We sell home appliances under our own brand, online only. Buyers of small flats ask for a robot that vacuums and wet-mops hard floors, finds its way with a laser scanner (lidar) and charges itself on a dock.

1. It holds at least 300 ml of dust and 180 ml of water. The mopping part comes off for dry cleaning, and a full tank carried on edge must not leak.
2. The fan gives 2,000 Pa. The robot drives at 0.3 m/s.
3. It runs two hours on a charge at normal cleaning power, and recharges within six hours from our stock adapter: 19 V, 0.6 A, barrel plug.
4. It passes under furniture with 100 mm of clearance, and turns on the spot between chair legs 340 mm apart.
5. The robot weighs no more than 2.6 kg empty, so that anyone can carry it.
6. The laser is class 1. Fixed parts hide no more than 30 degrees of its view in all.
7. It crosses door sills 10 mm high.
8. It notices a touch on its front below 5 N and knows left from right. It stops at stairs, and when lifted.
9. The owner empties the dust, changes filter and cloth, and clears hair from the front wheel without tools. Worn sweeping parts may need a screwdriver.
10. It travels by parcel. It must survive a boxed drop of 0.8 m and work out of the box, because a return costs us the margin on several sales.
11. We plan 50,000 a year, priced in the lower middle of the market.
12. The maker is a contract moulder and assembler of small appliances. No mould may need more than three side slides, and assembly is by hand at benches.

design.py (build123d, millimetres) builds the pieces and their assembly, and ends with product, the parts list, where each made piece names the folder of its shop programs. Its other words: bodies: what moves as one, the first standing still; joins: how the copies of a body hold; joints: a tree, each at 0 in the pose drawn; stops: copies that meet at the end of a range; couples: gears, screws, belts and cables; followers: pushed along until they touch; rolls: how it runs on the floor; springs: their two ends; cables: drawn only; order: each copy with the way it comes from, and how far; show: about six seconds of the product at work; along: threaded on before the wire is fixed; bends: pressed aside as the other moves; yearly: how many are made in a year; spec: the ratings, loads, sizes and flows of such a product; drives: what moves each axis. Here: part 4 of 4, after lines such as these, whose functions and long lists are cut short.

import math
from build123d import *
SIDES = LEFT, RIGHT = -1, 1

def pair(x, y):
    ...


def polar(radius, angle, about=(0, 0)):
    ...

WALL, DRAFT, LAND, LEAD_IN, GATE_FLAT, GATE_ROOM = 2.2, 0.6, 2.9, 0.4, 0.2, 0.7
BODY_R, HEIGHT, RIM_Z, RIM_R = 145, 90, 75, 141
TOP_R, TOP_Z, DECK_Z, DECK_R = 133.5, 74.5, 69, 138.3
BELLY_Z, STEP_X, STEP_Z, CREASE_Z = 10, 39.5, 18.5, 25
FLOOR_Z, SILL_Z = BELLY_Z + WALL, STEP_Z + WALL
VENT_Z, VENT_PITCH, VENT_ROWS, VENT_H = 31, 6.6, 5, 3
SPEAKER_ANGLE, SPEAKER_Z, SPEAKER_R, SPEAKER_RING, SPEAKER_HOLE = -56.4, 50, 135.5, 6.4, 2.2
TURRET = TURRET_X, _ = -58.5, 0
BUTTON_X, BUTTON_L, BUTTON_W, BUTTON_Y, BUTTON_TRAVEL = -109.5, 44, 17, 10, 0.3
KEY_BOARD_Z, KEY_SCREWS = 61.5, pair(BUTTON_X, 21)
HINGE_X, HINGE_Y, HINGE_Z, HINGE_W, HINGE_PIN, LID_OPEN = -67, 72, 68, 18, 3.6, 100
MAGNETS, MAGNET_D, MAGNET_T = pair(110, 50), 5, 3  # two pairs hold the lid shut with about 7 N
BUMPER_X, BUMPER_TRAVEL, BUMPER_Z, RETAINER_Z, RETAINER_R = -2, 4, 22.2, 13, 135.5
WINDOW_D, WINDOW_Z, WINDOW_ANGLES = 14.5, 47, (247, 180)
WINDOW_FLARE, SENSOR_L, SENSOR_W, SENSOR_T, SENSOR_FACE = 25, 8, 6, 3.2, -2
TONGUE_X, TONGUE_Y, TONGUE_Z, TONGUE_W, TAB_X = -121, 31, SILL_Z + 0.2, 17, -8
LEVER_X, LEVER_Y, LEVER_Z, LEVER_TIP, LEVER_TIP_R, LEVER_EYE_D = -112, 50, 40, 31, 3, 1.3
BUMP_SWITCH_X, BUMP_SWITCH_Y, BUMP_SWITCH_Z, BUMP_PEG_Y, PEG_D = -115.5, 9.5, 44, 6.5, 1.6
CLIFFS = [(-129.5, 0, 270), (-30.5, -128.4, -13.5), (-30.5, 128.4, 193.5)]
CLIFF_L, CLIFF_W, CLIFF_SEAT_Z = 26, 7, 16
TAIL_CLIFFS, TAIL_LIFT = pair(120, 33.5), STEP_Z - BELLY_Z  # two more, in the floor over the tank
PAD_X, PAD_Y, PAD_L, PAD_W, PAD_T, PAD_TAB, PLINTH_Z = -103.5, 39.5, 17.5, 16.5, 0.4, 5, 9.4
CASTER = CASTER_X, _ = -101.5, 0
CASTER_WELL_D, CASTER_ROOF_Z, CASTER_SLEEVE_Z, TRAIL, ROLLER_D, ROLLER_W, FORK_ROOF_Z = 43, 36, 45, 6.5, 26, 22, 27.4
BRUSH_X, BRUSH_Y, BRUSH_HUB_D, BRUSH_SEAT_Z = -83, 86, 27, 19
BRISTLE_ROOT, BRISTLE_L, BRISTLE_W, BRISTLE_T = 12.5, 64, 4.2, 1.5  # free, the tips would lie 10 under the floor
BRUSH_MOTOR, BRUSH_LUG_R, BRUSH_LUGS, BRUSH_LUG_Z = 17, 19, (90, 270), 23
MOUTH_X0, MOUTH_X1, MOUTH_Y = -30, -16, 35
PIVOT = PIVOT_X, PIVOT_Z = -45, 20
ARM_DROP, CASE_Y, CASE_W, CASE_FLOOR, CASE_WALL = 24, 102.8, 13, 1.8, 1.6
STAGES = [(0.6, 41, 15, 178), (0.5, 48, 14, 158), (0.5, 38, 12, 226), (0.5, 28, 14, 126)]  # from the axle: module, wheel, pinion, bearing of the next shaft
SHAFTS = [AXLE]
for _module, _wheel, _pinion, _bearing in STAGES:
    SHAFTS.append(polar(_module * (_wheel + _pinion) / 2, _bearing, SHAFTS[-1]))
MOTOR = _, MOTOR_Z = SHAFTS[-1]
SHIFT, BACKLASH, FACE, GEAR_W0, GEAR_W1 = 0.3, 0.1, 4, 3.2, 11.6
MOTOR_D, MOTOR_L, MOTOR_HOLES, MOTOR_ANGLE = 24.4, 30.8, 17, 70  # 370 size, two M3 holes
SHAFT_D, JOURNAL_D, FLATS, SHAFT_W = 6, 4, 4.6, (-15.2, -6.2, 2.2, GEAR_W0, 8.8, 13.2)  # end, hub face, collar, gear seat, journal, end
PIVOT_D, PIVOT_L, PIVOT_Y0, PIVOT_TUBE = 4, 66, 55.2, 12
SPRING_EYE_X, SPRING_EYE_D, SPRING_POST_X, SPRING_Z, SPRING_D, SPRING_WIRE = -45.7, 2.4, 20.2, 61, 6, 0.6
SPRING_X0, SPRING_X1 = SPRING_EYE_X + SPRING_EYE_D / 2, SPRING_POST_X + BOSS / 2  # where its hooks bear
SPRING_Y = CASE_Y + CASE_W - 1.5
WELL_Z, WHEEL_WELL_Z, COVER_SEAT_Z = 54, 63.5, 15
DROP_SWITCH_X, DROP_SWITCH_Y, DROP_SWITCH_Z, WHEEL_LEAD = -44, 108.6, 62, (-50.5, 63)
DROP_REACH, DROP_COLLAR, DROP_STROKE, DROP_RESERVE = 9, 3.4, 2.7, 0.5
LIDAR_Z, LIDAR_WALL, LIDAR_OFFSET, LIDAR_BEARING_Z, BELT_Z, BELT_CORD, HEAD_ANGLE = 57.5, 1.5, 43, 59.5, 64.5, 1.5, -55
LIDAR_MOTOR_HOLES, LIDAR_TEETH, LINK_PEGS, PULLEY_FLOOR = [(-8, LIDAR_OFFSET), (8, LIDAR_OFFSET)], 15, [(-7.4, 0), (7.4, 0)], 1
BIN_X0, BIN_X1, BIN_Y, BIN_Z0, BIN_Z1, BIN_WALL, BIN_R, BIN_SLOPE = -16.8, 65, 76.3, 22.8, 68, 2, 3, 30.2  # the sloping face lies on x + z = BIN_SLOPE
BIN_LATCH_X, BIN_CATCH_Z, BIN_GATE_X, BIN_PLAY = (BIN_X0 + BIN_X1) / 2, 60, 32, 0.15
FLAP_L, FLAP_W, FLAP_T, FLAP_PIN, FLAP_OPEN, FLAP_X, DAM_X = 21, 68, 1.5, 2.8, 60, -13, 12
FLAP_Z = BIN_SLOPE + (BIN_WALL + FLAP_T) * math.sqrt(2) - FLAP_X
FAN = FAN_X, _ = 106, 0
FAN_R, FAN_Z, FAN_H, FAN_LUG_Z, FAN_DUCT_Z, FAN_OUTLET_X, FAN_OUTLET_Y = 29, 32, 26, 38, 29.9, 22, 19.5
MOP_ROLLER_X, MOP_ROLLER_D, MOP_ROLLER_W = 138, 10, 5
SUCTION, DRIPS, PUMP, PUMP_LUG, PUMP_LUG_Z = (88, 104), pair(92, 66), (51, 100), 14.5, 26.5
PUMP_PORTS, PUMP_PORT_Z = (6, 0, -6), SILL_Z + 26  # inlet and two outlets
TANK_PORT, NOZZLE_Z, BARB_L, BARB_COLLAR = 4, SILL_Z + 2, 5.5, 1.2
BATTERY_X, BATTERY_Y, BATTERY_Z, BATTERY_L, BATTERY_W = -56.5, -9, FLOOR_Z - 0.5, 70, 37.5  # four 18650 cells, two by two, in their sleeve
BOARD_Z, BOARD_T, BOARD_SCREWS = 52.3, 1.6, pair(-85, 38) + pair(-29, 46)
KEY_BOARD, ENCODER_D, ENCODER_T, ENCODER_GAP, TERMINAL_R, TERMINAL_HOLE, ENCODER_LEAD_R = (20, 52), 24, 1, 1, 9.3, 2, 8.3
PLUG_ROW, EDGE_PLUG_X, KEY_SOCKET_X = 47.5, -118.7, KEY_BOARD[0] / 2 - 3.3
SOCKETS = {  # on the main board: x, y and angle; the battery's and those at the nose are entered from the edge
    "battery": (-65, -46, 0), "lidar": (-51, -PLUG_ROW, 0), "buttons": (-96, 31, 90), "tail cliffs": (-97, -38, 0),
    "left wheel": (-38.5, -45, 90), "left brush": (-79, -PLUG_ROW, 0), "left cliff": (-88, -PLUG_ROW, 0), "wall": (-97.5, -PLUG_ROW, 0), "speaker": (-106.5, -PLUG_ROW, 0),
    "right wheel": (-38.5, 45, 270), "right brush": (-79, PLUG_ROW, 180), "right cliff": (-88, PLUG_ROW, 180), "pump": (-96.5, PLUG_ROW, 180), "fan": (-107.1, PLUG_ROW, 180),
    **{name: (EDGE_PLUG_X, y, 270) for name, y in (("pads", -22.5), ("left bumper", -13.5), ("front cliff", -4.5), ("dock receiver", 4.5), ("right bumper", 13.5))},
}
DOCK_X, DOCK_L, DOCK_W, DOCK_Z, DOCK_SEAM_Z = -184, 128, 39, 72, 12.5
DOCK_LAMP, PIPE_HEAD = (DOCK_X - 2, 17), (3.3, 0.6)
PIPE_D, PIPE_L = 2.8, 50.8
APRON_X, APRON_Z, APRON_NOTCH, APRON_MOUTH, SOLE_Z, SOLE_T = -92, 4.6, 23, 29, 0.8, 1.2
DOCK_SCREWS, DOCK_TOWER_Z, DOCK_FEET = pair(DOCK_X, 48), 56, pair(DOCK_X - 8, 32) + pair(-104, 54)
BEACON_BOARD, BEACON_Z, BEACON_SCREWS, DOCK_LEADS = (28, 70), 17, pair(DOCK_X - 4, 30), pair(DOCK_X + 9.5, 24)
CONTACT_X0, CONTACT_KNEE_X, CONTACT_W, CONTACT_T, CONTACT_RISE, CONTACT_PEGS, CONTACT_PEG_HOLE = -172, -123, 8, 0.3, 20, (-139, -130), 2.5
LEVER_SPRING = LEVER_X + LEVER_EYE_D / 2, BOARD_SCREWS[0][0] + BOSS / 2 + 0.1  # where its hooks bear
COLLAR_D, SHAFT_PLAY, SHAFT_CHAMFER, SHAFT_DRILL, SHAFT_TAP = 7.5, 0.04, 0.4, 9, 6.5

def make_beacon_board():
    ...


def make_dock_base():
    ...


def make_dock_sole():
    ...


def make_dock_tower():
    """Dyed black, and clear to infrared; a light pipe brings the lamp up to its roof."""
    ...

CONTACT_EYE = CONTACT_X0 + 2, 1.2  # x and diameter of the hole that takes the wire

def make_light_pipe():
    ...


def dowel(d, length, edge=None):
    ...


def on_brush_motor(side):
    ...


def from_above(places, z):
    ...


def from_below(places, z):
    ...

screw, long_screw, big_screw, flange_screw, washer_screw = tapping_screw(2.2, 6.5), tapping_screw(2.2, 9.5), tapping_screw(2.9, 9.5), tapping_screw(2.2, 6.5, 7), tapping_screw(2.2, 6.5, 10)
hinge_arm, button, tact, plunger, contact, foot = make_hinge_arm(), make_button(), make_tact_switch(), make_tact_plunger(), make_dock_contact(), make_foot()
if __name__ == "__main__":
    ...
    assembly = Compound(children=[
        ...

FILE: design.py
        Pos(MOP_ROLLER_X, 5, MOP_ROLLER_D / 2) * Rot(90, 0, 0) * dowel(2, 10),  # Mop roller pin-1

        make_dock_base(),  # Dock base-1
        make_dock_sole(),  # Dock sole-1
        make_dock_tower(),  # Dock tower-1
        Pos(*DOCK_LAMP, DOCK_Z) * make_light_pipe(),  # Light pipe-1
        *[at * big_screw for at in from_below(DOCK_SCREWS, DOCK_TOWER_Z - WALL)],  # Dock screw
        *[Pos(0, side * PAD_Y) * contact for side in SIDES],  # Dock contact
        Pos(DOCK_X, 0, BEACON_Z) * make_beacon_board(),  # Beacon board-1
        *[at * screw for at in from_above(BEACON_SCREWS, BEACON_Z + BOARD_T)],  # Beacon board screw
        *[at * foot for at in from_above(DOCK_FEET, SOLE_Z)],  # Dock foot
    ])


# ---------------------------------------------------------------- product

def made(name, material, finish, **words):
    return {name: {"folder": name.lower().replace(" ", "_"), "material": material, "finish": finish, **words}}


def bought(name, title, finish, material, grams, **words):
    return {name: {"bought": title, "finish": finish, "material": material, "grams": grams, **words}}


def copies(name, *numbers):
    return [f"{name}-{n}" for n in numbers]


def every(name, count):
    return copies(name, *range(1, count + 1))


def tapped(places, d, pitch, depth):
    return [{"male": False, "d": d, "pitch": pitch, "from": [x, y, 0], "to": [x, y, -depth]} for x, y in places]


def shank(d, pitch, length):
    return [{"male": True, "d": d, "pitch": pitch, "from": [0, 0, 0], "to": [0, 0, -length]}]


WHITE, GLOSS, GREY, DARK, BLACK, NATURAL = "#e6e6e6 plastic", "#fbfbfb plastic", "#a4a4a4 plastic", "#505050 plastic", "#161616 plastic", "#f2eedf plastic"
POM, STEEL = "acetal (POM)", "mild steel S235"
WHEEL_MOTOR = "brushed DC motor 370 with knurled shaft and suppression capacitors, 14.4 V 3 W, 5500 rpm, 2.5 mN m rated, 10 mN m stall"
BRUSH_GEAR_MOTOR = "brushed DC gear motor 50:1 with suppression capacitors, 14.4 V 1.5 W, 150 rpm, 0.03 N m"
BLOWER = "brushless blower motor with driver and tachometer, 14.4 V 25 W, 15000 rpm, 2000 Pa"
LIDAR_MOTOR = "brushed DC motor 300 with knurled shaft and suppression capacitors, 5 V 0.4 W, 1250 rpm, 1 mN m"
TACT, BRISTLES = "tact switch 6 x 6 x 5, 1.6 N", f"nylon bristle bundle 4 x {BRISTLE_L}"
DETECTOR = "plunger detector switch 30 V 0.1 A, 0.4 N, stroke 3.2, closes after 0.7"
PATCHED = {"Wheel motor screw": (3, 0.5, 5, 0.5), "Wheel screw": (3, 0.5, 6, 0.6), "Lidar motor screw": (2, 0.4, 4, 0.2)}  # diameter, pitch, length, grams; a liquid lock would crack the ABS

PIECES = {}
for _piece in [
    *(made(name, "ABS", WHITE) for name in ("Chassis", "Left wheel cover", "Right wheel cover", "Blade holder", "Hinge arm", "Battery strap")),
    *(made(name, "PC-ABS", WHITE) for name in ("Upper shell", "Bumper", "Bumper retainer")),
    *(made(name, "ABS", GLOSS) for name in ("Front panel", "Lid", "Button", "Turret cap")),
    *(made(name, "ABS", BLACK) for name in ("Left gear case", "Right gear case", "Left gear cover", "Right gear cover", "Wheel hub", "Fan duct", "Dock base", "Dock sole")),
    *(made(name, "ABS", BLACK) for name in ("Lidar base", "Lidar rotor", "Lidar cap")),
    *(made(name, "ABS", DARK) for name in ("Water tank", "Tank top")),
    *(made(name, "ABS", GREY) for name in ("Turret guard", "Inlet duct", "Inlet flap")),
    *(made(name, "PC", "clear") for name in ("Dust bin", "Bin lid")),
    *(made(name, "PC", BLACK) for name in ("Sensor window", "Dock tower")),
    *(made(name, POM, NATURAL) for name in ("Motor pinion", "Second gear", "Output gear", "Bumper lever", "Lidar pulley")),
    *(made(name, "PA6", NATURAL) for name in ("First gear", "Third gear")),
    *(made(name, "foam", "#303030 foam") for name in ("Inlet gasket", "Outlet gasket", "Filter gasket", "Fan seal", "Exhaust filter", "Battery pad")),
    *(made(name, "FR4", "green") for name in ("Main board", "Button board", "Encoder board", "Beacon board")),
    *(made(name, "spring steel", "steel") for name in ("Suspension spring", "Lever spring")),
    *(made(name, "silicone", "#d8d8d8 rubber") for name in ("Water nozzle", "Filler plug")),
    made("Caster fork", POM, WHITE), made("Caster roller", POM, BLACK), made("Mop roller", POM, BLACK), made("Side brush hub", "PA6", DARK),
    made("Tyre", "TPE", "#262626 rubber"), made("Floor blade", "TPE", "#606060 rubber"), made("Mop cloth", "fabric", "white fabric"),
    made("Wheel shaft", "free-cutting steel 11SMnPb30", "steel", threads=[{"male": False, "d": 3, "pitch": 0.5, "from": [0, 0, SHAFT_W[0]], "to": [0, 0, SHAFT_W[0] + SHAFT_TAP]}]),
    made("Caster stem", "cold-heading steel C10C", "zinc steel"),
    made("Charging pad", "steel DC01", "nickel", set=True), made("Dock contact", "phosphor bronze", "nickel", flexible=True),
    bought("Wheel motor", WHEEL_MOTOR, "zinc steel", STEEL, 38, threads=tapped(pair(0, MOTOR_HOLES / 2), 3, 0.5, 3.5)),
    bought("Wheel motor rotor", WHEEL_MOTOR, "steel", STEEL, 16),
    bought("Encoder magnet", "eight-pole plastic-bonded encoder magnet 11 x 2.5 with closed hub", BLACK, "PA6", 1),
    bought("Inner bush", "sintered bronze bush 6 x 9 x 6", "bronze", "sintered bronze", 1.4), bought("Outer bush", "sintered bronze bush 4 x 6 x 4", "bronze", "sintered bronze", 0.5),
    bought("Brush gear motor", BRUSH_GEAR_MOTOR, BLACK, "ABS", 44), bought("Brush motor shaft", BRUSH_GEAR_MOTOR, NATURAL, POM, 2),
    bought("Bristles", BRISTLES, DARK, "PA6", 0.3, flexible=True), bought("Bristles on the dock", BRISTLES, DARK, "PA6", 0.3, flexible=True),
    bought("Fan", BLOWER, BLACK, "PBT-GF30", 90), bought("Fan impeller", BLOWER, NATURAL, "PBT-GF30", 35),
    bought("Lidar motor", LIDAR_MOTOR, "zinc steel", STEEL, 16, threads=tapped([(x, 0) for x, _ in LIDAR_MOTOR_HOLES], 2, 0.4, 2.5)),
    bought("Lidar motor rotor", LIDAR_MOTOR, "steel", STEEL, 6),
    bought("Lidar belt", "round rubber belt 1.5 x 186", "black rubber", "rubber EPDM", 0.4),
    bought("Lidar optics", "laser triangulation module, class 1, with index encoder fork and receiving coil", DARK, "PC", 24),
    bought("Lidar link", "inductive power and optical data link module, 5 V 1.5 W", "copper", "FR4", 4),
    bought("Battery", "lithium-ion pack 4S 18650, 14.4 V 2.55 Ah 37 Wh, with protection and thermistor", "#1e64d2 plastic", "PVC", 200),
    bought("Pump", "peristaltic water pump with suppressed motor, 5 V 0.8 W", NATURAL, "ABS", 26),
    bought("Speaker", "speaker 28 mm, 8 ohm 1 W", BLACK, "ABS", 7), bought("Light pipe", f"headed light pipe {PIPE_D} x {PIPE_L}", "clear", "PC", 0.4),
    bought("Filter", "pleated H13 filter with mesh, 106 x 40 x 8", "white plastic", "PP", 16),
    bought("Cliff sensor", "infrared cliff sensor module with window, 3.3 V", "#282828 plastic", "PC", 2.5),
    bought("Bumper switch", "slotted optical switch, 3.3 V", BLACK, "PC", 1), bought("Wheel drop switch", DETECTOR, BLACK, "PBT-GF30", 0.9), bought("Drop switch plunger", DETECTOR, NATURAL, POM, 0.1),
    bought("Wall sensor", "infrared wall sensor module, 3.3 V", BLACK, "PC", 1), bought("Dock receiver", "infrared receiver module 38 kHz, 3.3 V", BLACK, "PC", 1),
    bought("Tact switch", TACT, BLACK, "PBT-GF30", 0.2), bought("Tact switch plunger", TACT, BLACK, "PBT-GF30", 0.1),
    bought("Pivot pin", f"ground shaft {PIVOT_D} h8, cut to {PIVOT_L} within 0.1", "steel", "stainless steel 304", 6.5),
    bought("Caster axle", "dowel pin ISO 2338 3 x 30, A2", "steel", "stainless steel 304", 1.7), bought("Mop roller pin", "dowel pin ISO 2338 2 x 10, A2", "steel", "stainless steel 304", 0.2),
    bought("Hose coupling", "straight barbed coupling for hose of 2 mm bore", NATURAL, "PP", 0.1), bought("Rim seal", "self-adhesive foam strip 2 x 2, 450 long", "#303030 foam", "foam", 0.2),
    bought("Tank valve", "silicone duckbill valve 3.6 x 6, opens at 4 kPa", "#c85a3c rubber", "silicone", 0.1), bought("Vent membrane", "self-adhesive ePTFE vent membrane 9", "white plastic", "fabric", 0.02),
    bought("Hook tape", "self-adhesive hook tape 20 x 100", "white fabric", "fabric", 0.8), bought("Cloth hem", "polyester binding tape 12 wide, 680 long", "white fabric", "fabric", 1.6),
    *(bought(name, "flange-head screw for plastics 2.2 x 6.5, head 7, A2", "steel", "stainless steel 304", 0.5, threads=shank(2.2, -1, 6.5)) for name in ("Lever screw", "Flap screw")),
    bought("Tongue screw", "screw for plastics 2.2 x 6.5 with captive washer 10", "zinc steel", STEEL, 0.8, threads=shank(2.2, -1, 6.5)),
    *(bought(name, f"pan head screw ISO 7045 M{d} x {length} with nylon patch", "zinc steel", STEEL, grams, threads=shank(d, pitch, length)) for name, (d, pitch, length, grams) in PATCHED.items()),
]:
    PIECES.update(_piece)
for _title, _names in {
    "TAPPING 2.2x6.5": ("Wheel cover screw", "Fan duct screw", "Fan screw", "Pump screw", "Strap screw", "Main board screw", "Gear case screw", "Drop switch screw", "Brush motor screw", "Side brush screw",
                        "Bumper screw", "Bumper switch screw", "Panel screw", "Button board screw", "Guard screw", "Lidar screw", "Optics screw", "Lidar cap screw", "Beacon board screw"),
    "TAPPING 2.2x9.5": ("Inlet duct screw",), "TAPPING 2.9x9.5": ("Shell screw", "Dock screw"),
    "ISO2338 2x12": ("Gear pin",), f"MAGNET {MAGNET_D}x{MAGNET_T}": ("Lid magnet",),
    "DIN6799 3.2": ("Caster clip",), "BEARING 6804": ("Lidar bearing outer ring", "Lidar bearing inner ring"), f"FOOT 10x{SOLE_Z}": ("Dock foot",),
}.items():
    PIECES.update({name: {"bought": _title} for name in _names})

UP, DOWN, REARWARD, FORWARD, ACROSS = [0, 0, 1], [0, 0, -1], [1, 0, 0], [-1, 0, 0], [0, 1, 0]


def put(names, way=None, travel=30, **words):
    return {"put": [names] if isinstance(names, str) else names, **({"from": way, "travel": travel} if way else {}), **words}


def hinge(name, on, at, axis, **words):
    return {"name": name, "type": "hinge", "on": on, "moves": name, "at": list(at), "axis": axis, **words}


BODIES = {
    "body": ["Chassis-1"],
    "bumper": ["Bumper-1", "Bumper retainer-1", "Wall sensor-1", "Dock receiver-1", *every("Bumper screw", 6), *every("Sensor window", 2)],
    "lid": ["Lid-1", *every("Hinge arm", 2), *every("Lid magnet", 2)],
    "bin": ["Dust bin-1", "Bin lid-1", "Rim seal-1", "Filter-1", "Filter gasket-1", *every("Flap screw", 2)],
    "flap": ["Inlet flap-1"],
    "caster": ["Caster fork-1", "Caster stem-1", "Caster clip-1", "Caster axle-1"],
    "caster roller": ["Caster roller-1"],
    "mop roller": ["Mop roller-1"],
    "fan": ["Fan impeller-1"],
    "lidar head": ["Lidar rotor-1", "Lidar bearing inner ring-1", "Lidar optics-1", "Lidar cap-1", *every("Optics screw", 2), *every("Lidar cap screw", 3)],
    "lidar motor": ["Lidar motor rotor-1", "Lidar pulley-1"],
    "dock": ["Dock base-1", "Dock sole-1", "Dock tower-1", "Light pipe-1", "Beacon board-1", *every("Dock screw", 2), *every("Dock contact", 2), *every("Beacon board screw", 2), *every("Dock foot", 4)],
}
JOINTS = [
    {"name": "bumper", "type": "slide", "on": "body", "moves": "bumper", "at": [TONGUE_X, 0, TONGUE_Z], "axis": REARWARD, "range": [0, BUMPER_TRAVEL]},  # hit on one side, it also sways and yaws in its slots
    hinge("lid", "body", (HINGE_X, 0, HINGE_Z), [0, -1, 0], range=[0, LID_OPEN], holds_by="hand"),  # its magnets hold it shut, and its weight open, past centre
    {"name": "bin", "type": "slide", "on": "body", "moves": "bin", "at": [BIN_LATCH_X, 0, BIN_Z0], "axis": UP, "range": [0, 60], "after": {"lid": LID_OPEN}, "comes_out": True, "holds_by": "hand"},  # the shut lid keeps it down
    hinge("flap", "bin", (FLAP_X, 0, FLAP_Z), [0, -1, 0], range=[0, FLAP_OPEN], holds_by="load"),
    hinge("caster", "body", (*CASTER, CASTER_ROOF_Z), UP),
    hinge("caster roller", "caster", (CASTER_X + TRAIL, 0, ROLLER_D / 2), ACROSS),
    hinge("mop roller", "body", (MOP_ROLLER_X, 0, MOP_ROLLER_D / 2), ACROSS),
    hinge("fan", "body", (*FAN, FAN_Z + FAN_H - 5), UP),
    hinge("lidar head", "body", (*TURRET, LIDAR_BEARING_Z + 3.5), UP),
    hinge("lidar motor", "body", (TURRET_X, LIDAR_OFFSET, LIDAR_Z), UP),
    {"name": "dock", "type": "slide", "on": "body", "moves": "dock", "at": [PAD_X, 0, PLINTH_Z], "axis": FORWARD, "range": [0, 200], "loose": True},  # the dock is not joined to the robot, which drives on to it
]
STOPS = [
    {"joint": "bumper", "at": 0, "between": ["Bumper retainer-1", "Chassis-1"]},
    {"joint": "bumper", "at": BUMPER_TRAVEL, "between": ["Bumper-1", "Upper shell-1"]},
    {"joint": "lid", "at": 0, "between": ["Lid-1", "Upper shell-1"]},
    {"joint": "lid", "at": LID_OPEN, "between": ["Hinge arm-1", "Front panel-1"]},
    {"joint": "bin", "at": 0, "between": ["Dust bin-1", "Upper shell-1"]},
    *({"joint": "flap", "at": at, "between": ["Inlet flap-1", "Dust bin-1"]} for at in (0, FLAP_OPEN)),
]
COUPLES = [{"follows": "lidar motor", "drive": "lidar head", "between": ["Lidar pulley-1", "Lidar rotor-1"], "belt": "Lidar belt-1"}]
DRIVES = [
    {"joint": "lidar head", "by": ["Lidar motor-1", "Lidar motor rotor-1"], "rated": 0.003, "peak": 0.008, "speed": 2100},
    {"joint": "fan", "by": ["Fan-1", "Fan impeller-1"], "rated": 0.011, "peak": 0.02, "speed": 90000},
]
JOINS = [
    *([name, "Chassis-1", "snap"] for name in [*every("Cliff sensor", 5), "Tank top-1"]),
    *([name, "Chassis-1", "stake"] for name in every("Charging pad", 2)),
    *([name, "Chassis-1", "snap"] for name in every("Water nozzle", 3)),
    *([f"Hose coupling-{n}", f"Water nozzle-{n}", "press"] for n in (1, 2, 3)),
    *([name, "Chassis-1", "glue"] for name in ("Inlet duct-1", "Fan duct-1")),  # a bead of sealant makes them airtight; their screws hold them
    *([f"Lid magnet-{n}", "Lid-1" if n < 3 else "Upper shell-1", "glue"] for n in (1, 2, 3, 4)),
    *([name, "Bumper-1", "glue"] for name in every("Sensor window", 2)),
    *([name, "Lid-1", "weld"] for name in every("Hinge arm", 2)),
    *([name, "Button board-1", "solder"] for name in every("Tact switch", 2)),
    *([name, "Water tank-1", "glue"] for name in every("Hook tape", 3)),
    *(["Mop cloth-1", name, "sew"] for name in every("Hook tape", 3)),  # the hooks grip the cloth's loops, and it peels off to be washed
    *([name, "Dock sole-1", "glue"] for name in every("Dock foot", 4)),
    ["Wall sensor-1", "Sensor window-1", "glue"], ["Dock receiver-1", "Sensor window-2", "glue"], ["Speaker-1", "Chassis-1", "glue"],
    ["Inlet gasket-1", "Inlet duct-1", "glue"], ["Outlet gasket-1", "Fan duct-1", "glue"], ["Fan seal-1", "Fan duct-1", "glue"], ["Exhaust filter-1", "Fan-1", "glue"],
    ["Filter gasket-1", "Dust bin-1", "glue"], ["Rim seal-1", "Bin lid-1", "glue"], ["Battery pad-1", "Battery strap-1", "glue"],
    ["Bin lid-1", "Dust bin-1", "snap"], ["Turret cap-1", "Turret guard-1", "weld"], ["Tank top-1", "Water tank-1", "weld"], ["Dock sole-1", "Dock base-1", "weld"],
    ["Filler plug-1", "Tank top-1", "press"], ["Caster stem-1", "Caster fork-1", "press"], ["Caster axle-1", "Caster fork-1", "snap"],
    ["Tank valve-1", "Tank top-1", "press"], ["Vent membrane-1", "Tank top-1", "glue"], ["Cloth hem-1", "Mop cloth-1", "sew"],
    ["Lidar bearing outer ring-1", "Lidar base-1", "glue"], ["Lidar rotor-1", "Lidar bearing inner ring-1", "glue"],
    ["Lidar pulley-1", "Lidar motor rotor-1", "press"], ["Lidar link-1", "Lidar base-1", "glue"], ["Light pipe-1", "Dock tower-1", "glue"],
]
FOLLOWERS, SPRINGS, BENDS, SUBASSEMBLIES = [], [], [], []

for n, (side, hand) in enumerate(zip(SIDES, ("left", "right")), 1):
    case, lid_of_case = (f"{hand.title()} {name}-1" for name in ("gear case", "gear cover"))
    arm, wheel, brush, lever_body, key, feeler = (f"{hand} {name}" for name in ("arm", "wheel", "brush", "lever", "button", "drop plunger"))
    detector = [f"Drop switch plunger-{n}", f"Wheel drop switch-{n}"]
    pins, case_screws = (copies(name, 3 * n - 2, 3 * n - 1, 3 * n) for name in ("Gear pin", "Gear case screw"))
    motor_fixings = copies("Wheel motor screw", 2 * n - 1, 2 * n)
    bundles = [*copies("Bristles", 2 * n - 1, 2 * n), f"Bristles on the dock-{n}"]
    train = [(wheel, f"Output gear-{n}"), (f"{hand} third gear", f"Third gear-{n}"), (f"{hand} second gear", f"Second gear-{n}"), (f"{hand} first gear", f"First gear-{n}"), (f"{hand} motor", f"Motor pinion-{n}")]
    outward, inward = [0, side, 0], [0, -side, 0]

    BODIES[arm] = [case, lid_of_case, *pins, *case_screws, *motor_fixings, *(f"{name}-{n}" for name in ("Wheel motor", "Encoder board", "Inner bush", "Outer bush"))]
    BODIES.update({name: [gear] for name, gear in train})
    BODIES[wheel] += [f"{name}-{n}" for name in ("Wheel shaft", "Wheel hub", "Tyre", "Wheel screw")]
    BODIES[train[-1][0]] += [f"Wheel motor rotor-{n}", f"Encoder magnet-{n}"]
    BODIES[brush] = [f"Brush motor shaft-{n}", f"Side brush hub-{n}", f"Side brush screw-{n}", *bundles]
    BODIES[lever_body] = [f"Bumper lever-{n}"]
    BODIES[feeler] = detector[:1]
    BODIES[key] = [f"Button-{n}", f"Tact switch plunger-{n}"]

    JOINTS += [
        hinge(arm, "body", (PIVOT_X, side * CASE_Y, PIVOT_Z), ACROSS, range=[0, ARM_DROP], lifted=True),
        *(hinge(name, arm, (x, side * (CASE_Y + GEAR_W0), z), ACROSS) for (name, _), (x, z) in zip(train, SHAFTS)),
        hinge(brush, "body", (BRUSH_X, side * BRUSH_Y, BRUSH_SEAT_Z), [0, 0, side]),
        hinge(lever_body, "body", (LEVER_X, side * LEVER_Y, LEVER_Z + 2.5), [0, 0, -side], range=[0, 14]),
        {"name": key, "type": "slide", "on": "body", "moves": key, "at": [BUTTON_X, side * BUTTON_Y, DECK_Z], "axis": DOWN, "range": [0, BUTTON_TRAVEL], "holds_by": [f"Tact switch plunger-{n}", f"Tact switch-{n}"]},
        {"name": feeler, "type": "slide", "on": "body", "moves": feeler, "at": [DROP_SWITCH_X + DROP_REACH, side * DROP_SWITCH_Y, WELL_Z], "axis": DOWN, "range": [-DROP_RESERVE, DROP_STROKE], "holds_by": detector},
    ]
    STOPS += [
        {"joint": arm, "at": 0, "between": [lid_of_case, "Chassis-1"]}, {"joint": arm, "at": ARM_DROP, "between": [case, "Chassis-1"]},
        *({"joint": key, "at": at, "between": [f"Tact switch plunger-{n}", f"Tact switch-{n}"]} for at in (0, BUTTON_TRAVEL)),
        *({"joint": feeler, "at": at, "between": detector} for at in (-DROP_RESERVE, DROP_STROKE)),
    ]
    COUPLES += [{"follows": fast[0], "drive": slow[0], "ratio": -stage[1] / stage[2], "between": [fast[1], slow[1]]} for slow, fast, stage in zip(train, train[1:], STAGES)]
    DRIVES += [
        {"joint": wheel, "by": [f"Wheel motor-{n}", f"Wheel motor rotor-{n}"], "rated": 0.1, "peak": 0.35, "speed": 555},  # 59:1, 0.3 m/s
        {"joint": brush, "by": [f"Brush gear motor-{n}", f"Brush motor shaft-{n}"], "rated": 0.03, "peak": 0.08, "speed": 900},
    ]
    FOLLOWERS += [{"joint": lever_body, "between": [f"Bumper lever-{n}", "Bumper-1"], "toward": -1}, {"joint": feeler, "between": [detector[0], case], "toward": 1}]
    SPRINGS += [
        {"copy": f"Suspension spring-{n}", "from": [arm, [SPRING_X0, side * SPRING_Y, SPRING_Z]], "to": ["body", [SPRING_X1, side * SPRING_Y, SPRING_Z]]},
        {"copy": f"Lever spring-{n}", "from": [lever_body, [LEVER_SPRING[0], BOARD_SCREWS[n - 1][1], LEVER_Z + 2.5]], "to": ["body", [LEVER_SPRING[1], BOARD_SCREWS[n - 1][1], LEVER_Z + 2.5]]},
    ]
    JOINS += [
        [f"Inner bush-{n}", case, "press"], [f"Outer bush-{n}", lid_of_case, "press"],
        [f"Motor pinion-{n}", f"Wheel motor rotor-{n}", "press"], [f"Encoder magnet-{n}", f"Wheel motor rotor-{n}", "press"], [f"Encoder board-{n}", f"Wheel motor-{n}", "solder"],
        [f"Tyre-{n}", f"Wheel hub-{n}", "overmould"], [f"Button-{n}", f"Tact switch plunger-{n}", "rests"],
        *([f"Side brush hub-{n}", name, "overmould"] for name in bundles),
    ]
    BENDS += [[name, other] for name in bundles for other in ("Dock base-1", f"Dock contact-{n}", f"Tyre-{n}", "Caster roller-1")]
    SUBASSEMBLIES += [
        {"group": f"{hand} gear cover", "steps": [put(lid_of_case), put(f"Outer bush-{n}", inward)]},
        {"group": wheel, "steps": [put(f"Wheel hub-{n}"), put(f"Tyre-{n}", inward)]},
        {"group": f"{hand} wheel module", "steps": [
            put(case), put([*pins, f"Inner bush-{n}"], outward), put([f"Wheel motor-{n}", f"Wheel motor rotor-{n}"], inward), put(motor_fixings, outward),
            put(f"Encoder board-{n}", inward), put(f"Encoder magnet-{n}", inward), put(f"Motor pinion-{n}", outward), put(f"Wheel shaft-{n}", outward, 40),
            put(f"Output gear-{n}", outward), put(f"Second gear-{n}", outward), put(f"Third gear-{n}", outward), put(f"First gear-{n}", outward),
            put(f"@{hand} gear cover", outward), put(case_screws, outward), put(f"@{wheel}", inward, 50), put(f"Wheel screw-{n}", inward), put(f"Pivot pin-{n}", outward, 70)]},
        {"group": brush, "steps": [put(bundles), put(f"Side brush hub-{n}", UP)]},
    ]

ORDER = [
    *SUBASSEMBLIES,
    {"group": "caster", "steps": [put("Caster fork-1"), put("Caster stem-1", DOWN, 45)]},
    {"group": "caster roller", "steps": [put("Caster roller-1"), put("Caster axle-1", ACROSS, 35)]},
    {"group": "lidar", "steps": [
        put("Lidar base-1"), put("Lidar link-1", UP), put(["Lidar bearing outer ring-1", "Lidar bearing inner ring-1"], UP),
        put(["Lidar motor-1", "Lidar motor rotor-1"], DOWN), put(every("Lidar motor screw", 2), UP), put("Lidar pulley-1", UP), put("Lidar rotor-1", UP),
        put("Lidar optics-1", UP), put(every("Optics screw", 2), UP), put("Lidar belt-1", in_place="wound"),  # the belt is stretched over its pulleys
        put("Lidar cap-1", UP), put(every("Lidar cap screw", 3), UP)]},
    {"group": "guard", "steps": [put("Turret guard-1"), put("Turret cap-1", UP)]},
    {"group": "lid", "steps": [put("Lid-1"), put(every("Hinge arm", 2) + every("Lid magnet", 2), DOWN)]},
    {"group": "keys", "steps": [put("Button board-1"), *(put([f"Tact switch-{n}", f"Tact switch plunger-{n}"], UP) for n in (1, 2))]},
    {"group": "bin lid", "steps": [put("Bin lid-1"), put("Rim seal-1", DOWN)]},
    {"group": "bin", "steps": [put("Dust bin-1"), put("Inlet flap-1", UP, 50), put(every("Flap screw", 2), UP), put("Filter gasket-1", path=[[-3, 0, 0], [0, 0, 50]]), put("Filter-1", UP, 50), put("@bin lid", UP)]},
    {"group": "strap", "steps": [put("Battery strap-1"), put("Battery pad-1", DOWN)]},
    {"group": "top", "steps": [
        put("Upper shell-1"), put("@lidar", DOWN, 90), put(every("Lidar screw", 4), DOWN, 60), put("@keys", DOWN, 60), put(every("Button board screw", 2), DOWN, 60),
        put("@guard", UP), put(every("Guard screw", 4), UP), put(every("Button", 2) + copies("Lid magnet", 3, 4), UP),
        put("@bin", UP, 60), put("@lid", UP, 45), put("Front panel-1", UP), put(every("Panel screw", 6), DOWN, 60)]},
    {"group": "bumper", "steps": [
        put("Bumper-1"), *(put(f"Sensor window-{n}", [*polar(1, angle), 0]) for n, angle in enumerate(WINDOW_ANGLES, 1)),
        *(put(name, [*polar(-1, angle), 0]) for name, angle in zip(("Wall sensor-1", "Dock receiver-1"), WINDOW_ANGLES))]},
    {"group": "blade", "steps": [put("Blade holder-1"), put("Floor blade-1", UP)]},
    {"group": "inlet", "steps": [put("Inlet duct-1"), put("Inlet gasket-1", UP)]},
    {"group": "fan duct", "steps": [put("Fan duct-1"), put("Outlet gasket-1", FORWARD), put("Fan seal-1", UP)]},
    {"group": "fan", "steps": [put(["Fan-1", "Fan impeller-1"]), put("Exhaust filter-1", REARWARD)]},
    {"group": "mop roller", "steps": [put("Mop roller-1"), put("Mop roller pin-1", ACROSS)]},
    {"group": "tank top", "steps": [put("Tank top-1"), put("Tank valve-1", DOWN)]},
    {"group": "cloth", "steps": [put("Mop cloth-1"), put("Cloth hem-1", UP)]},
    {"group": "mop", "steps": [
        put("Water tank-1"), put("@mop roller", UP), put("@tank top", UP), put(["Filler plug-1", "Vent membrane-1"], UP), put(every("Hook tape", 3), DOWN), put("@cloth", DOWN)]},
    {"group": "dock", "steps": [
        put("Dock base-1"), put(every("Dock contact", 2), DOWN), put("Dock sole-1", DOWN), put(every("Dock foot", 4), DOWN), put("Beacon board-1", UP, 50), put(every("Beacon board screw", 2), UP, 50),
        put("Dock tower-1", UP, 60), put(every("Dock screw", 2), DOWN, 70), put("Light pipe-1", UP, 55)]},

    put("Chassis-1"),
    put([*every("Charging pad", 2), *every("Cliff sensor", 5), *every("Water nozzle", 3)], DOWN), put(every("Hose coupling", 3), UP, 50),
    put("@caster", DOWN, 50), put("Caster clip-1", path=[[-8, 0, 0], [0, 0, 30]]), put("@caster roller", DOWN),
    put("@blade", DOWN), put("@inlet", UP, 60), put(every("Inlet duct screw", 2), UP, 60),
    put("@left wheel module", DOWN, 70), put("@right wheel module", DOWN, 70),
    put(["Left wheel cover-1", "Right wheel cover-1"], DOWN), put(every("Wheel cover screw", 4), DOWN),
    put(every("Suspension spring", 2), UP), *(put([f"Wheel drop switch-{n}", f"Drop switch plunger-{n}"], UP) for n in (1, 2)), put(every("Drop switch screw", 2), UP),
    put("Bumper retainer-1", UP, 60), put(every("Tongue screw", 2), UP, 50),
    *(put([f"Brush gear motor-{n}", f"Brush motor shaft-{n}"], UP, 60) for n in (1, 2)), put(every("Brush motor screw", 4), UP, 50),
    put(every("Bumper switch", 2), UP), put(every("Bumper switch screw", 2), UP),
    *(put(f"Bumper lever-{n}", UP, turn={"at": [LEVER_X, side * LEVER_Y, LEVER_Z], "axis": [0, 0, side], "angle": 5}) for n, side in enumerate(SIDES, 1)),
    put(every("Lever screw", 2), UP), put(every("Lever spring", 2), UP),
    put("@fan duct", UP, 60), put(every("Fan duct screw", 2), UP, 50), put("@fan", UP, 50), put(every("Fan screw", 3), UP, 40),
    put(["Pump-1", "Speaker-1", "Battery-1"], UP, 60), put(every("Pump screw", 2), UP, 50), put("@strap", UP, 40), put(every("Strap screw", 2), UP, 40),
    put("Main board-1", UP), put(every("Main board screw", 4), UP),
    put("@bumper", FORWARD, 160), put(every("Bumper screw", 6), DOWN),  # its leads are plugged while the board lies open
    put("@top", UP, 70), put(every("Shell screw", 6), DOWN, 60),
    put("@left brush", DOWN), put("@right brush", DOWN), put(every("Side brush screw", 2), DOWN),
    put("@mop", DOWN, 40), put("@dock", path=[[0, 0, -12], [-100, 0, 0]]),
]

# ---------------------------------------------------------------- electrics and hoses
#
# Rails
#   19 V 0.6 A     mains adapter -> jack on the beacon board -> fuse -> dock contacts -> charging pads -> socket "pads" -> step-down charger -> battery
#   14.4 V 3 A     battery with its protection -> socket "battery" -> 4 A fuse, polarity MOSFET and main MOSFET; feeds wheels, brushes and fan
#                  the power button turns the main MOSFET on and the controller holds it; off, the pack gives only microamperes
#   5 V 1.6 A      TPS54202, by a diode each from 14.4 V and from the dock, so that a flat robot starts on its dock; feeds lidar, its motor, pump, amplifier and both 3.3 V rails
#   3.3 V 0.2 A    AMS1117 from 5 V; feeds controller and gyroscope, and through a load switch the encoders and infrared sensors
#   3.3 V 0.8 A    TLV62569 from 5 V; feeds the navigation computer (Linux, 128 MB, with Wi-Fi), which maps and plans
# Loads and inputs, each on the socket of its name
#   wheel motors   a DRV8870 bridge each, limited to 1 A; their Hall encoders and the drop switches go to the controller; five-core lead and twin lead
#   brush motors   a low-side MOSFET with a flywheel diode and a shunt each; 0.1 A running, 0.3 A at stall, and the controller stops them above 0.2 A; red and black wire
#   fan            its own driver on 14.4 V, 1.75 A on doubled pins, PWM in and tachometer out; six-core lead
#   lidar          5 V through a load switch to the sending coil, and serial data to the navigation computer, three cores; its motor on a low-side MOSFET, by a twin lead to the same socket
#   pump           a low-side MOSFET with a flywheel diode; twin lead
#   speaker        PAM8302 amplifier; twin lead
#   five cliff sensors, two bumper switches, wall sensor, dock receiver: controller inputs; a three-core lead each
#                  the right tail sensor's lead ends at the left one, and a four-core lead takes both signals to the board
#   buttons        controller inputs, six-core lead; on either button, a cliff or a dropped wheel the controller stops the drives
# Plugs, one kind for each pin-out: battery JST XH 3; fan GH 7; wheels GH 6; lidar GH 5; pads GH 4; sensors and bumper switches GH 3; brushes GH 2; buttons SH 6; pump SH 2; speaker ZH 2; tail cliffs ZH 4
# The leads of lidar and buttons are 100 longer than drawn, so that they can be plugged with the top raised
# The silicone hoses, 2 x 4, go over the barbs, and are drawn only up to their tips

BEND_RATIO = 3.3  # radius of a core's bend, in its diameters
BOARD_TOP = BOARD_Z + BOARD_T
PLUG_Z, EDGE_PLUG_Z, BATTERY_PLUG_Z = BOARD_TOP + 7.3, BOARD_TOP + 2.1, BOARD_TOP + 3.2  # where the wires leave a mated JST GH or ZH upright, JST GH at the edge, JST XH at the edge
EDGE_PLUG_L, BATTERY_PLUG_L, ENCODER_PLUG_L = 4.7, 8, 6.3  # from the socket's middle to the mated plug's end; a mated JST SH upright
SMALL_PLUG_Z = BOARD_TOP + ENCODER_PLUG_L
CORES = RED, EBONY, AMBER, *_ = "#c0281e plastic", "#181818 plastic", "#e0b020 plastic", "#2850c0 plastic", "#28964b plastic", "#8c8c8c plastic"
HOSE = "#e8eef0 rubber"


def core_of(d, cores):
    """Diameter of each core in a round bundle."""
    sine = math.sin(math.pi / cores)
    return d * sine / (1 + sine) if cores > 1 else d


def bend_of(d, cores=1):
    """Radius of a bundle's bend; its cores are loose, and the innermost sets it."""
    return BEND_RATIO * core_of(d, cores) + (d - core_of(d, cores)) / 2


def way(d, cores, corners, body="body"):
    """Points and headings along straight runs whose corners are rounded."""
    points = [Vector(corner) for corner in corners]
    runs = [(b - a).normalized() for a, b in zip(points, points[1:])]
    marks = [(body, points[0], runs[0])]
    for corner, before, after in zip(points[1:], runs, runs[1:]):
        reach = bend_of(d, cores) * math.tan(math.radians(before.get_angle(after) / 2))
        marks += [(body, corner - before * reach, before), (body, corner + after * reach, after)] if reach > d / 4 else [(body, corner, (before + after).normalized())]
    marks.append((body, points[-1], runs[-1]))
    return [mark for mark, following in zip(marks, marks[1:]) if (following[1] - mark[1]).dot(mark[2]) > d / 3] + marks[-1:]


def lead(d, cores, *corners, start=(), body="body"):
    """The cables of a bundle of diameter d. cores: their number, or the finish of a single one."""
    finishes = [cores] if isinstance(cores, str) else CORES[:cores]
    core, marks = core_of(d, len(finishes)), [*start, *way(d, len(finishes), corners, body)]
    outs = [Plane((0, 0, 0), z_dir=marks[0][2]).x_dir]
    for (_, _, before), (_, _, after) in zip(marks, marks[1:]):  # the bundle doesn't twist
        outs.append(outs[-1] - (before + after) * (outs[-1].dot(after) / (1 + before.dot(after))))
    return [{"d": round(core, 2), "finish": finish, "through": [
        [on, [round(v, 2) for v in at + out.rotate(Axis((0, 0, 0), heading), 360 * k / len(finishes)) * (d - core) / 2], [round(v, 3) for v in heading]]
        for (on, at, heading), out in zip(marks, outs)]} for k, finish in enumerate(finishes)]


def into(socket, d, cores=1, dx=0, dy=0, z=PLUG_Z):
    """The last two corners of a lead that comes down into an upright socket."""
    x, y, _ = SOCKETS[socket]
    return (x + dx, y + dy, PLUG_Z + bend_of(d, cores)), (x + dx, y + dy, z)


def at_edge(socket, d, cores=1, dy=0):
    """The last two corners of a lead that enters a socket at the board's front edge."""
    x, y = EDGE_PLUG_X - EDGE_PLUG_L, SOCKETS[socket][1] + dy
    return (x - bend_of(d, cores), y, EDGE_PLUG_Z), (x, y, EDGE_PLUG_Z)


def by_the_rim(side, z):
    """Over the gear case's well, clear of the spring's hook, toward the board."""
    return (-52, side * 120.5, z), (-91, side * 69, z)


def upright(at, z0, z1):
    return (*at, z0), (*at, z1)


CABLES = []
for side, hand in zip(SIDES, ("left", "right")):
    lead_x, lead_z = polar(ENCODER_LEAD_R, MOTOR_ANGLE, MOTOR)
    hole_x, hole_y = WHEEL_LEAD[0], side * WHEEL_LEAD[1]
    plug_y = side * (CASE_Y - MOTOR_L - ENCODER_GAP - ENCODER_T - ENCODER_PLUG_L)
    loop_y = plug_y - side * bend_of(2, 5)
    loop = way(2, 5, [(lead_x, plug_y, lead_z), (lead_x, loop_y, lead_z), (lead_x, loop_y, PIVOT_Z + 7), (PIVOT_X - 1, loop_y, PIVOT_Z + 7)], f"{hand} arm")  # slack at the pivot
    cliff = (CLIFFS[1][0], side * abs(CLIFFS[1][1]))
    edge, socket = at_edge(f"{hand} bumper", 1.3, 3)
    (pad_x, pad_y), (corner, mouth) = (PAD_X + PAD_L / 2 - 1, side * PAD_Y), at_edge("pads", 1, dy=side * 0.62)
    under = SOLE_Z + SOLE_T + CONTACT_T
    CABLES += [
        *lead(2, 5, *upright((hole_x, hole_y), WELL_Z, PLUG_Z + bend_of(2, 5)), *into(f"{hand} wheel", 2, 5, dy=-side), start=loop),
        *lead(1.2, 2, (DROP_SWITCH_X + 5.5, side * (DROP_SWITCH_Y - 2.1), 61), (DROP_SWITCH_X + 5.5, side * 90, 61), *into(f"{hand} wheel", 1.2, 2, dy=side * 2.5)),
        *lead(1.4, 3, *upright(cliff, CLIFF_SEAT_Z + 3, 58.2), *by_the_rim(side, 58.2), (-88, side * 57, PLUG_Z + bend_of(1.4, 3)), *into(f"{hand} cliff", 1.4, 3)),
        *lead(1.3, 3, (BUMP_SWITCH_X - 2.5, edge[1], LEVER_Z + 1), (edge[0], edge[1], LEVER_Z + 1), edge, socket),
        *lead(1, (RED, EBONY)[side < 0], *upright((pad_x, pad_y), FLOOR_Z + PAD_T, 24), *upright((pad_x, side * 28), 32, 48.6), (-112, corner[1], 48.6), (*corner[:2], 48.6), corner, mouth),
        *lead(1.2, (RED, EBONY)[side < 0], *upright((CONTACT_EYE[0], pad_y), under, under + 4), *upright(DOCK_LEADS[side > 0], under + 4, BEACON_Z), body="dock"),
    ]
    for pole, finish in ((-1, EBONY), (1, RED)):
        x, y, z = (on_brush_motor(side) * Pos(BRUSH_MOTOR, pole * side * 8, BRUSH_SEAT_Z + 31.5)).position
        CABLES += lead(1.1, finish, *upright((x, y), z, PLUG_Z + bend_of(1.1)), (-81 + pole * 0.62, side * 55, PLUG_Z + bend_of(1.1)), *into(f"{hand} brush", 1.1, dx=pole * 0.62))

for dx, d, finish in ((-2.5, 1.6, RED), (0, 1, AMBER), (2.5, 1.6, EBONY)):  # plus, thermistor, minus
    x, plug_y = SOCKETS["battery"][0] + dx, SOCKETS["battery"][1] - BATTERY_PLUG_L
    CABLES += lead(d, finish, (x, BATTERY_Y - BATTERY_L / 2, 30), *upright((x, plug_y - bend_of(1.6)), 30, BATTERY_PLUG_Z), (x, plug_y, BATTERY_PLUG_Z))

SENSOR_BACK, UNDER_LIDAR, FAN_LEAD_Z = BODY_R + SENSOR_FACE - SENSOR_T, LIDAR_Z - 0.8, FAN_Z + FAN_H + 1.5
HOSE_Z = NOZZLE_Z + BARB_COLLAR + BARB_L
SUCTION_PORT, RIGHT_PORT, LEFT_PORT = [(PUMP[0], PUMP[1] + y) for y in PUMP_PORTS]
(TAIL_X, LEFT_TAIL_Y), (_, RIGHT_TAIL_Y) = TAIL_CLIFFS
TAIL_TOP = CLIFF_SEAT_Z + 3 + TAIL_LIFT
CABLES += [
    *lead(1.3, 3, *upright((CLIFFS[0][0] + 1, SOCKETS["front cliff"][1]), CLIFF_SEAT_Z + 3, EDGE_PLUG_Z), at_edge("front cliff", 1.3, 3)[1]),
    *lead(1.2, 3, *upright((TAIL_X + 3, RIGHT_TAIL_Y), TAIL_TOP, 63), *upright((TAIL_X + 3, LEFT_TAIL_Y), 63, TAIL_TOP)),
    *lead(1.4, 4, *upright((TAIL_X - 3, LEFT_TAIL_Y), TAIL_TOP, 62), (103, -82, 62), (44, -118, 65.3), (20, -127, 65.3), (-30, -127, 65.3), *by_the_rim(LEFT, 65.3), *into("tail cliffs", 1.4, 4)),
    *lead(1.2, 3, *at_edge("dock receiver", 1.2, 3), start=[("bumper", Vector(-SENSOR_BACK, 0, WINDOW_Z), Vector(0.6, 0, 0.8))]),
    *lead(1.2, 3, (*polar(135, WINDOW_ANGLES[0] + 0.5), 60.4), (-57, -114, 60.6), by_the_rim(LEFT, 60.6)[1], *into("wall", 1.2, 3),
          start=[("bumper", Vector(*polar(SENSOR_BACK + 0.8, WINDOW_ANGLES[0]), WINDOW_Z + SENSOR_W / 2), Vector(0, 0, 1))]),
    *lead(1.6, 2, *((*polar(r, SPEAKER_ANGLE), SPEAKER_Z + 8) for r in (SPEAKER_R, 120)), (50, -106, 61), (36, -122, 63.2), (-30, -127, 63.2), *by_the_rim(LEFT, 63.2), *into("speaker", 1.6, 2, dy=1.3)),
    *lead(1.6, 2, *upright((PUMP[0] + 24, PUMP[1]), SILL_Z + 18.7, 46), (64, 116, 52), (44, 118, 60.6), (20, 127, 60.6), (-30, 127, 60.6), *by_the_rim(RIGHT, 60.6), *into("pump", 1.6, 2, z=SMALL_PLUG_Z)),
    *lead(2.4, 6, (FAN_X, 19, FAN_LEAD_Z), (FAN_X, 45, FAN_LEAD_Z), (103, 82, 64), (80, 111, 64), (44, 118, 64), (20, 127, 64), (-30, 127, 64), *by_the_rim(RIGHT, 64), *into("fan", 2.4, 6, 2.6)),
    *lead(1.2, 3, *upright((TURRET_X, -5), LIDAR_Z + 1.5, UNDER_LIDAR), *upright((-54, -38), UNDER_LIDAR, PLUG_Z + bend_of(1.2, 3)), *into("lidar", 1.2, 3, -1.2)),
    *lead(1.2, 2, (TURRET_X + 3.5, LIDAR_OFFSET - 11.7, UNDER_LIDAR), *upright((-51.5, -38), UNDER_LIDAR, PLUG_Z + bend_of(1.2, 2)), *into("lidar", 1.2, 2, 1.8)),
    *lead(1.6, 6, (BUTTON_X + KEY_SOCKET_X + EDGE_PLUG_L, 0, KEY_BOARD_Z + 2.1), (-94.5, 0, KEY_BOARD_Z + 2.1), *into("buttons", 1.6, 6, z=SMALL_PLUG_Z)),
    *lead(4, HOSE, *upright(SUCTION, HOSE_Z, 60), *upright(SUCTION_PORT, 60, PUMP_PORT_Z)),
    *lead(4, HOSE, *upright(RIGHT_PORT, PUMP_PORT_Z, 60), (88, 94, 60), *upright(DRIPS[1], 60, HOSE_Z)),
    *lead(4, HOSE, *upright(LEFT_PORT, PUMP_PORT_Z, 61), (76, 86, 61), (82, 50, 61), (82, -42, 61), *upright(DRIPS[0], 61, HOSE_Z)),
]

product = {
    "name": "Robot vacuum and mop with lidar, on its charging dock",
    "yearly": 50000,
    "pieces": PIECES,
    "bodies": BODIES,
    "joins": JOINS,
    "joints": JOINTS,
    "stops": STOPS,
    "couples": COUPLES,
    "followers": FOLLOWERS,
    "springs": SPRINGS,
    "bends": BENDS,
    "drives": DRIVES,
    "cables": CABLES,
    "rolls": {"along": REARWARD, "wheels": [["left wheel", "Tyre-1"], ["right wheel", "Tyre-2"], ["caster roller", "Caster roller-1"], ["mop roller", "Mop roller-1"]]},
    "order": ORDER,
    "show": [
        {"move": {"left button": BUTTON_TRAVEL, "lidar head": 360}, "seconds": 0.5},
        {"move": {"left button": 0, "roll": 160, "dock": 160, "lidar head": 1440, "left brush": 720, "right brush": 720, "fan": 2160, "flap": FLAP_OPEN}, "seconds": 2, "steady": True},
        {"move": {"roll": 60, "dock": 60, "lidar head": 2160, "left brush": 1440, "right brush": 1440, "fan": 3600, "caster": 180}, "seconds": 1.3, "steady": True},
        {"move": {"bumper": BUMPER_TRAVEL}, "seconds": 0.3},
        {"move": {"bumper": 0, "flap": 0, "lid": LID_OPEN}, "seconds": 1},
        {"move": {"bin": 55}, "seconds": 0.9},
    ],
    "spec": {
        "grams": 2300 + 110,
        "size": [None, None, HEIGHT], "volts": 14.4, "watts": 18, "run_hours": 2,
        "flows": [{"of": "air", "bar": 0.02, "in": [(MOUTH_X0 + MOUTH_X1) / 2, 0, BELLY_Z + 1], "out": [BODY_R - 1.5, 0, VENT_Z + 2 * VENT_PITCH], "open": {"flap": FLAP_OPEN}, "bore": 2}],
    },
}
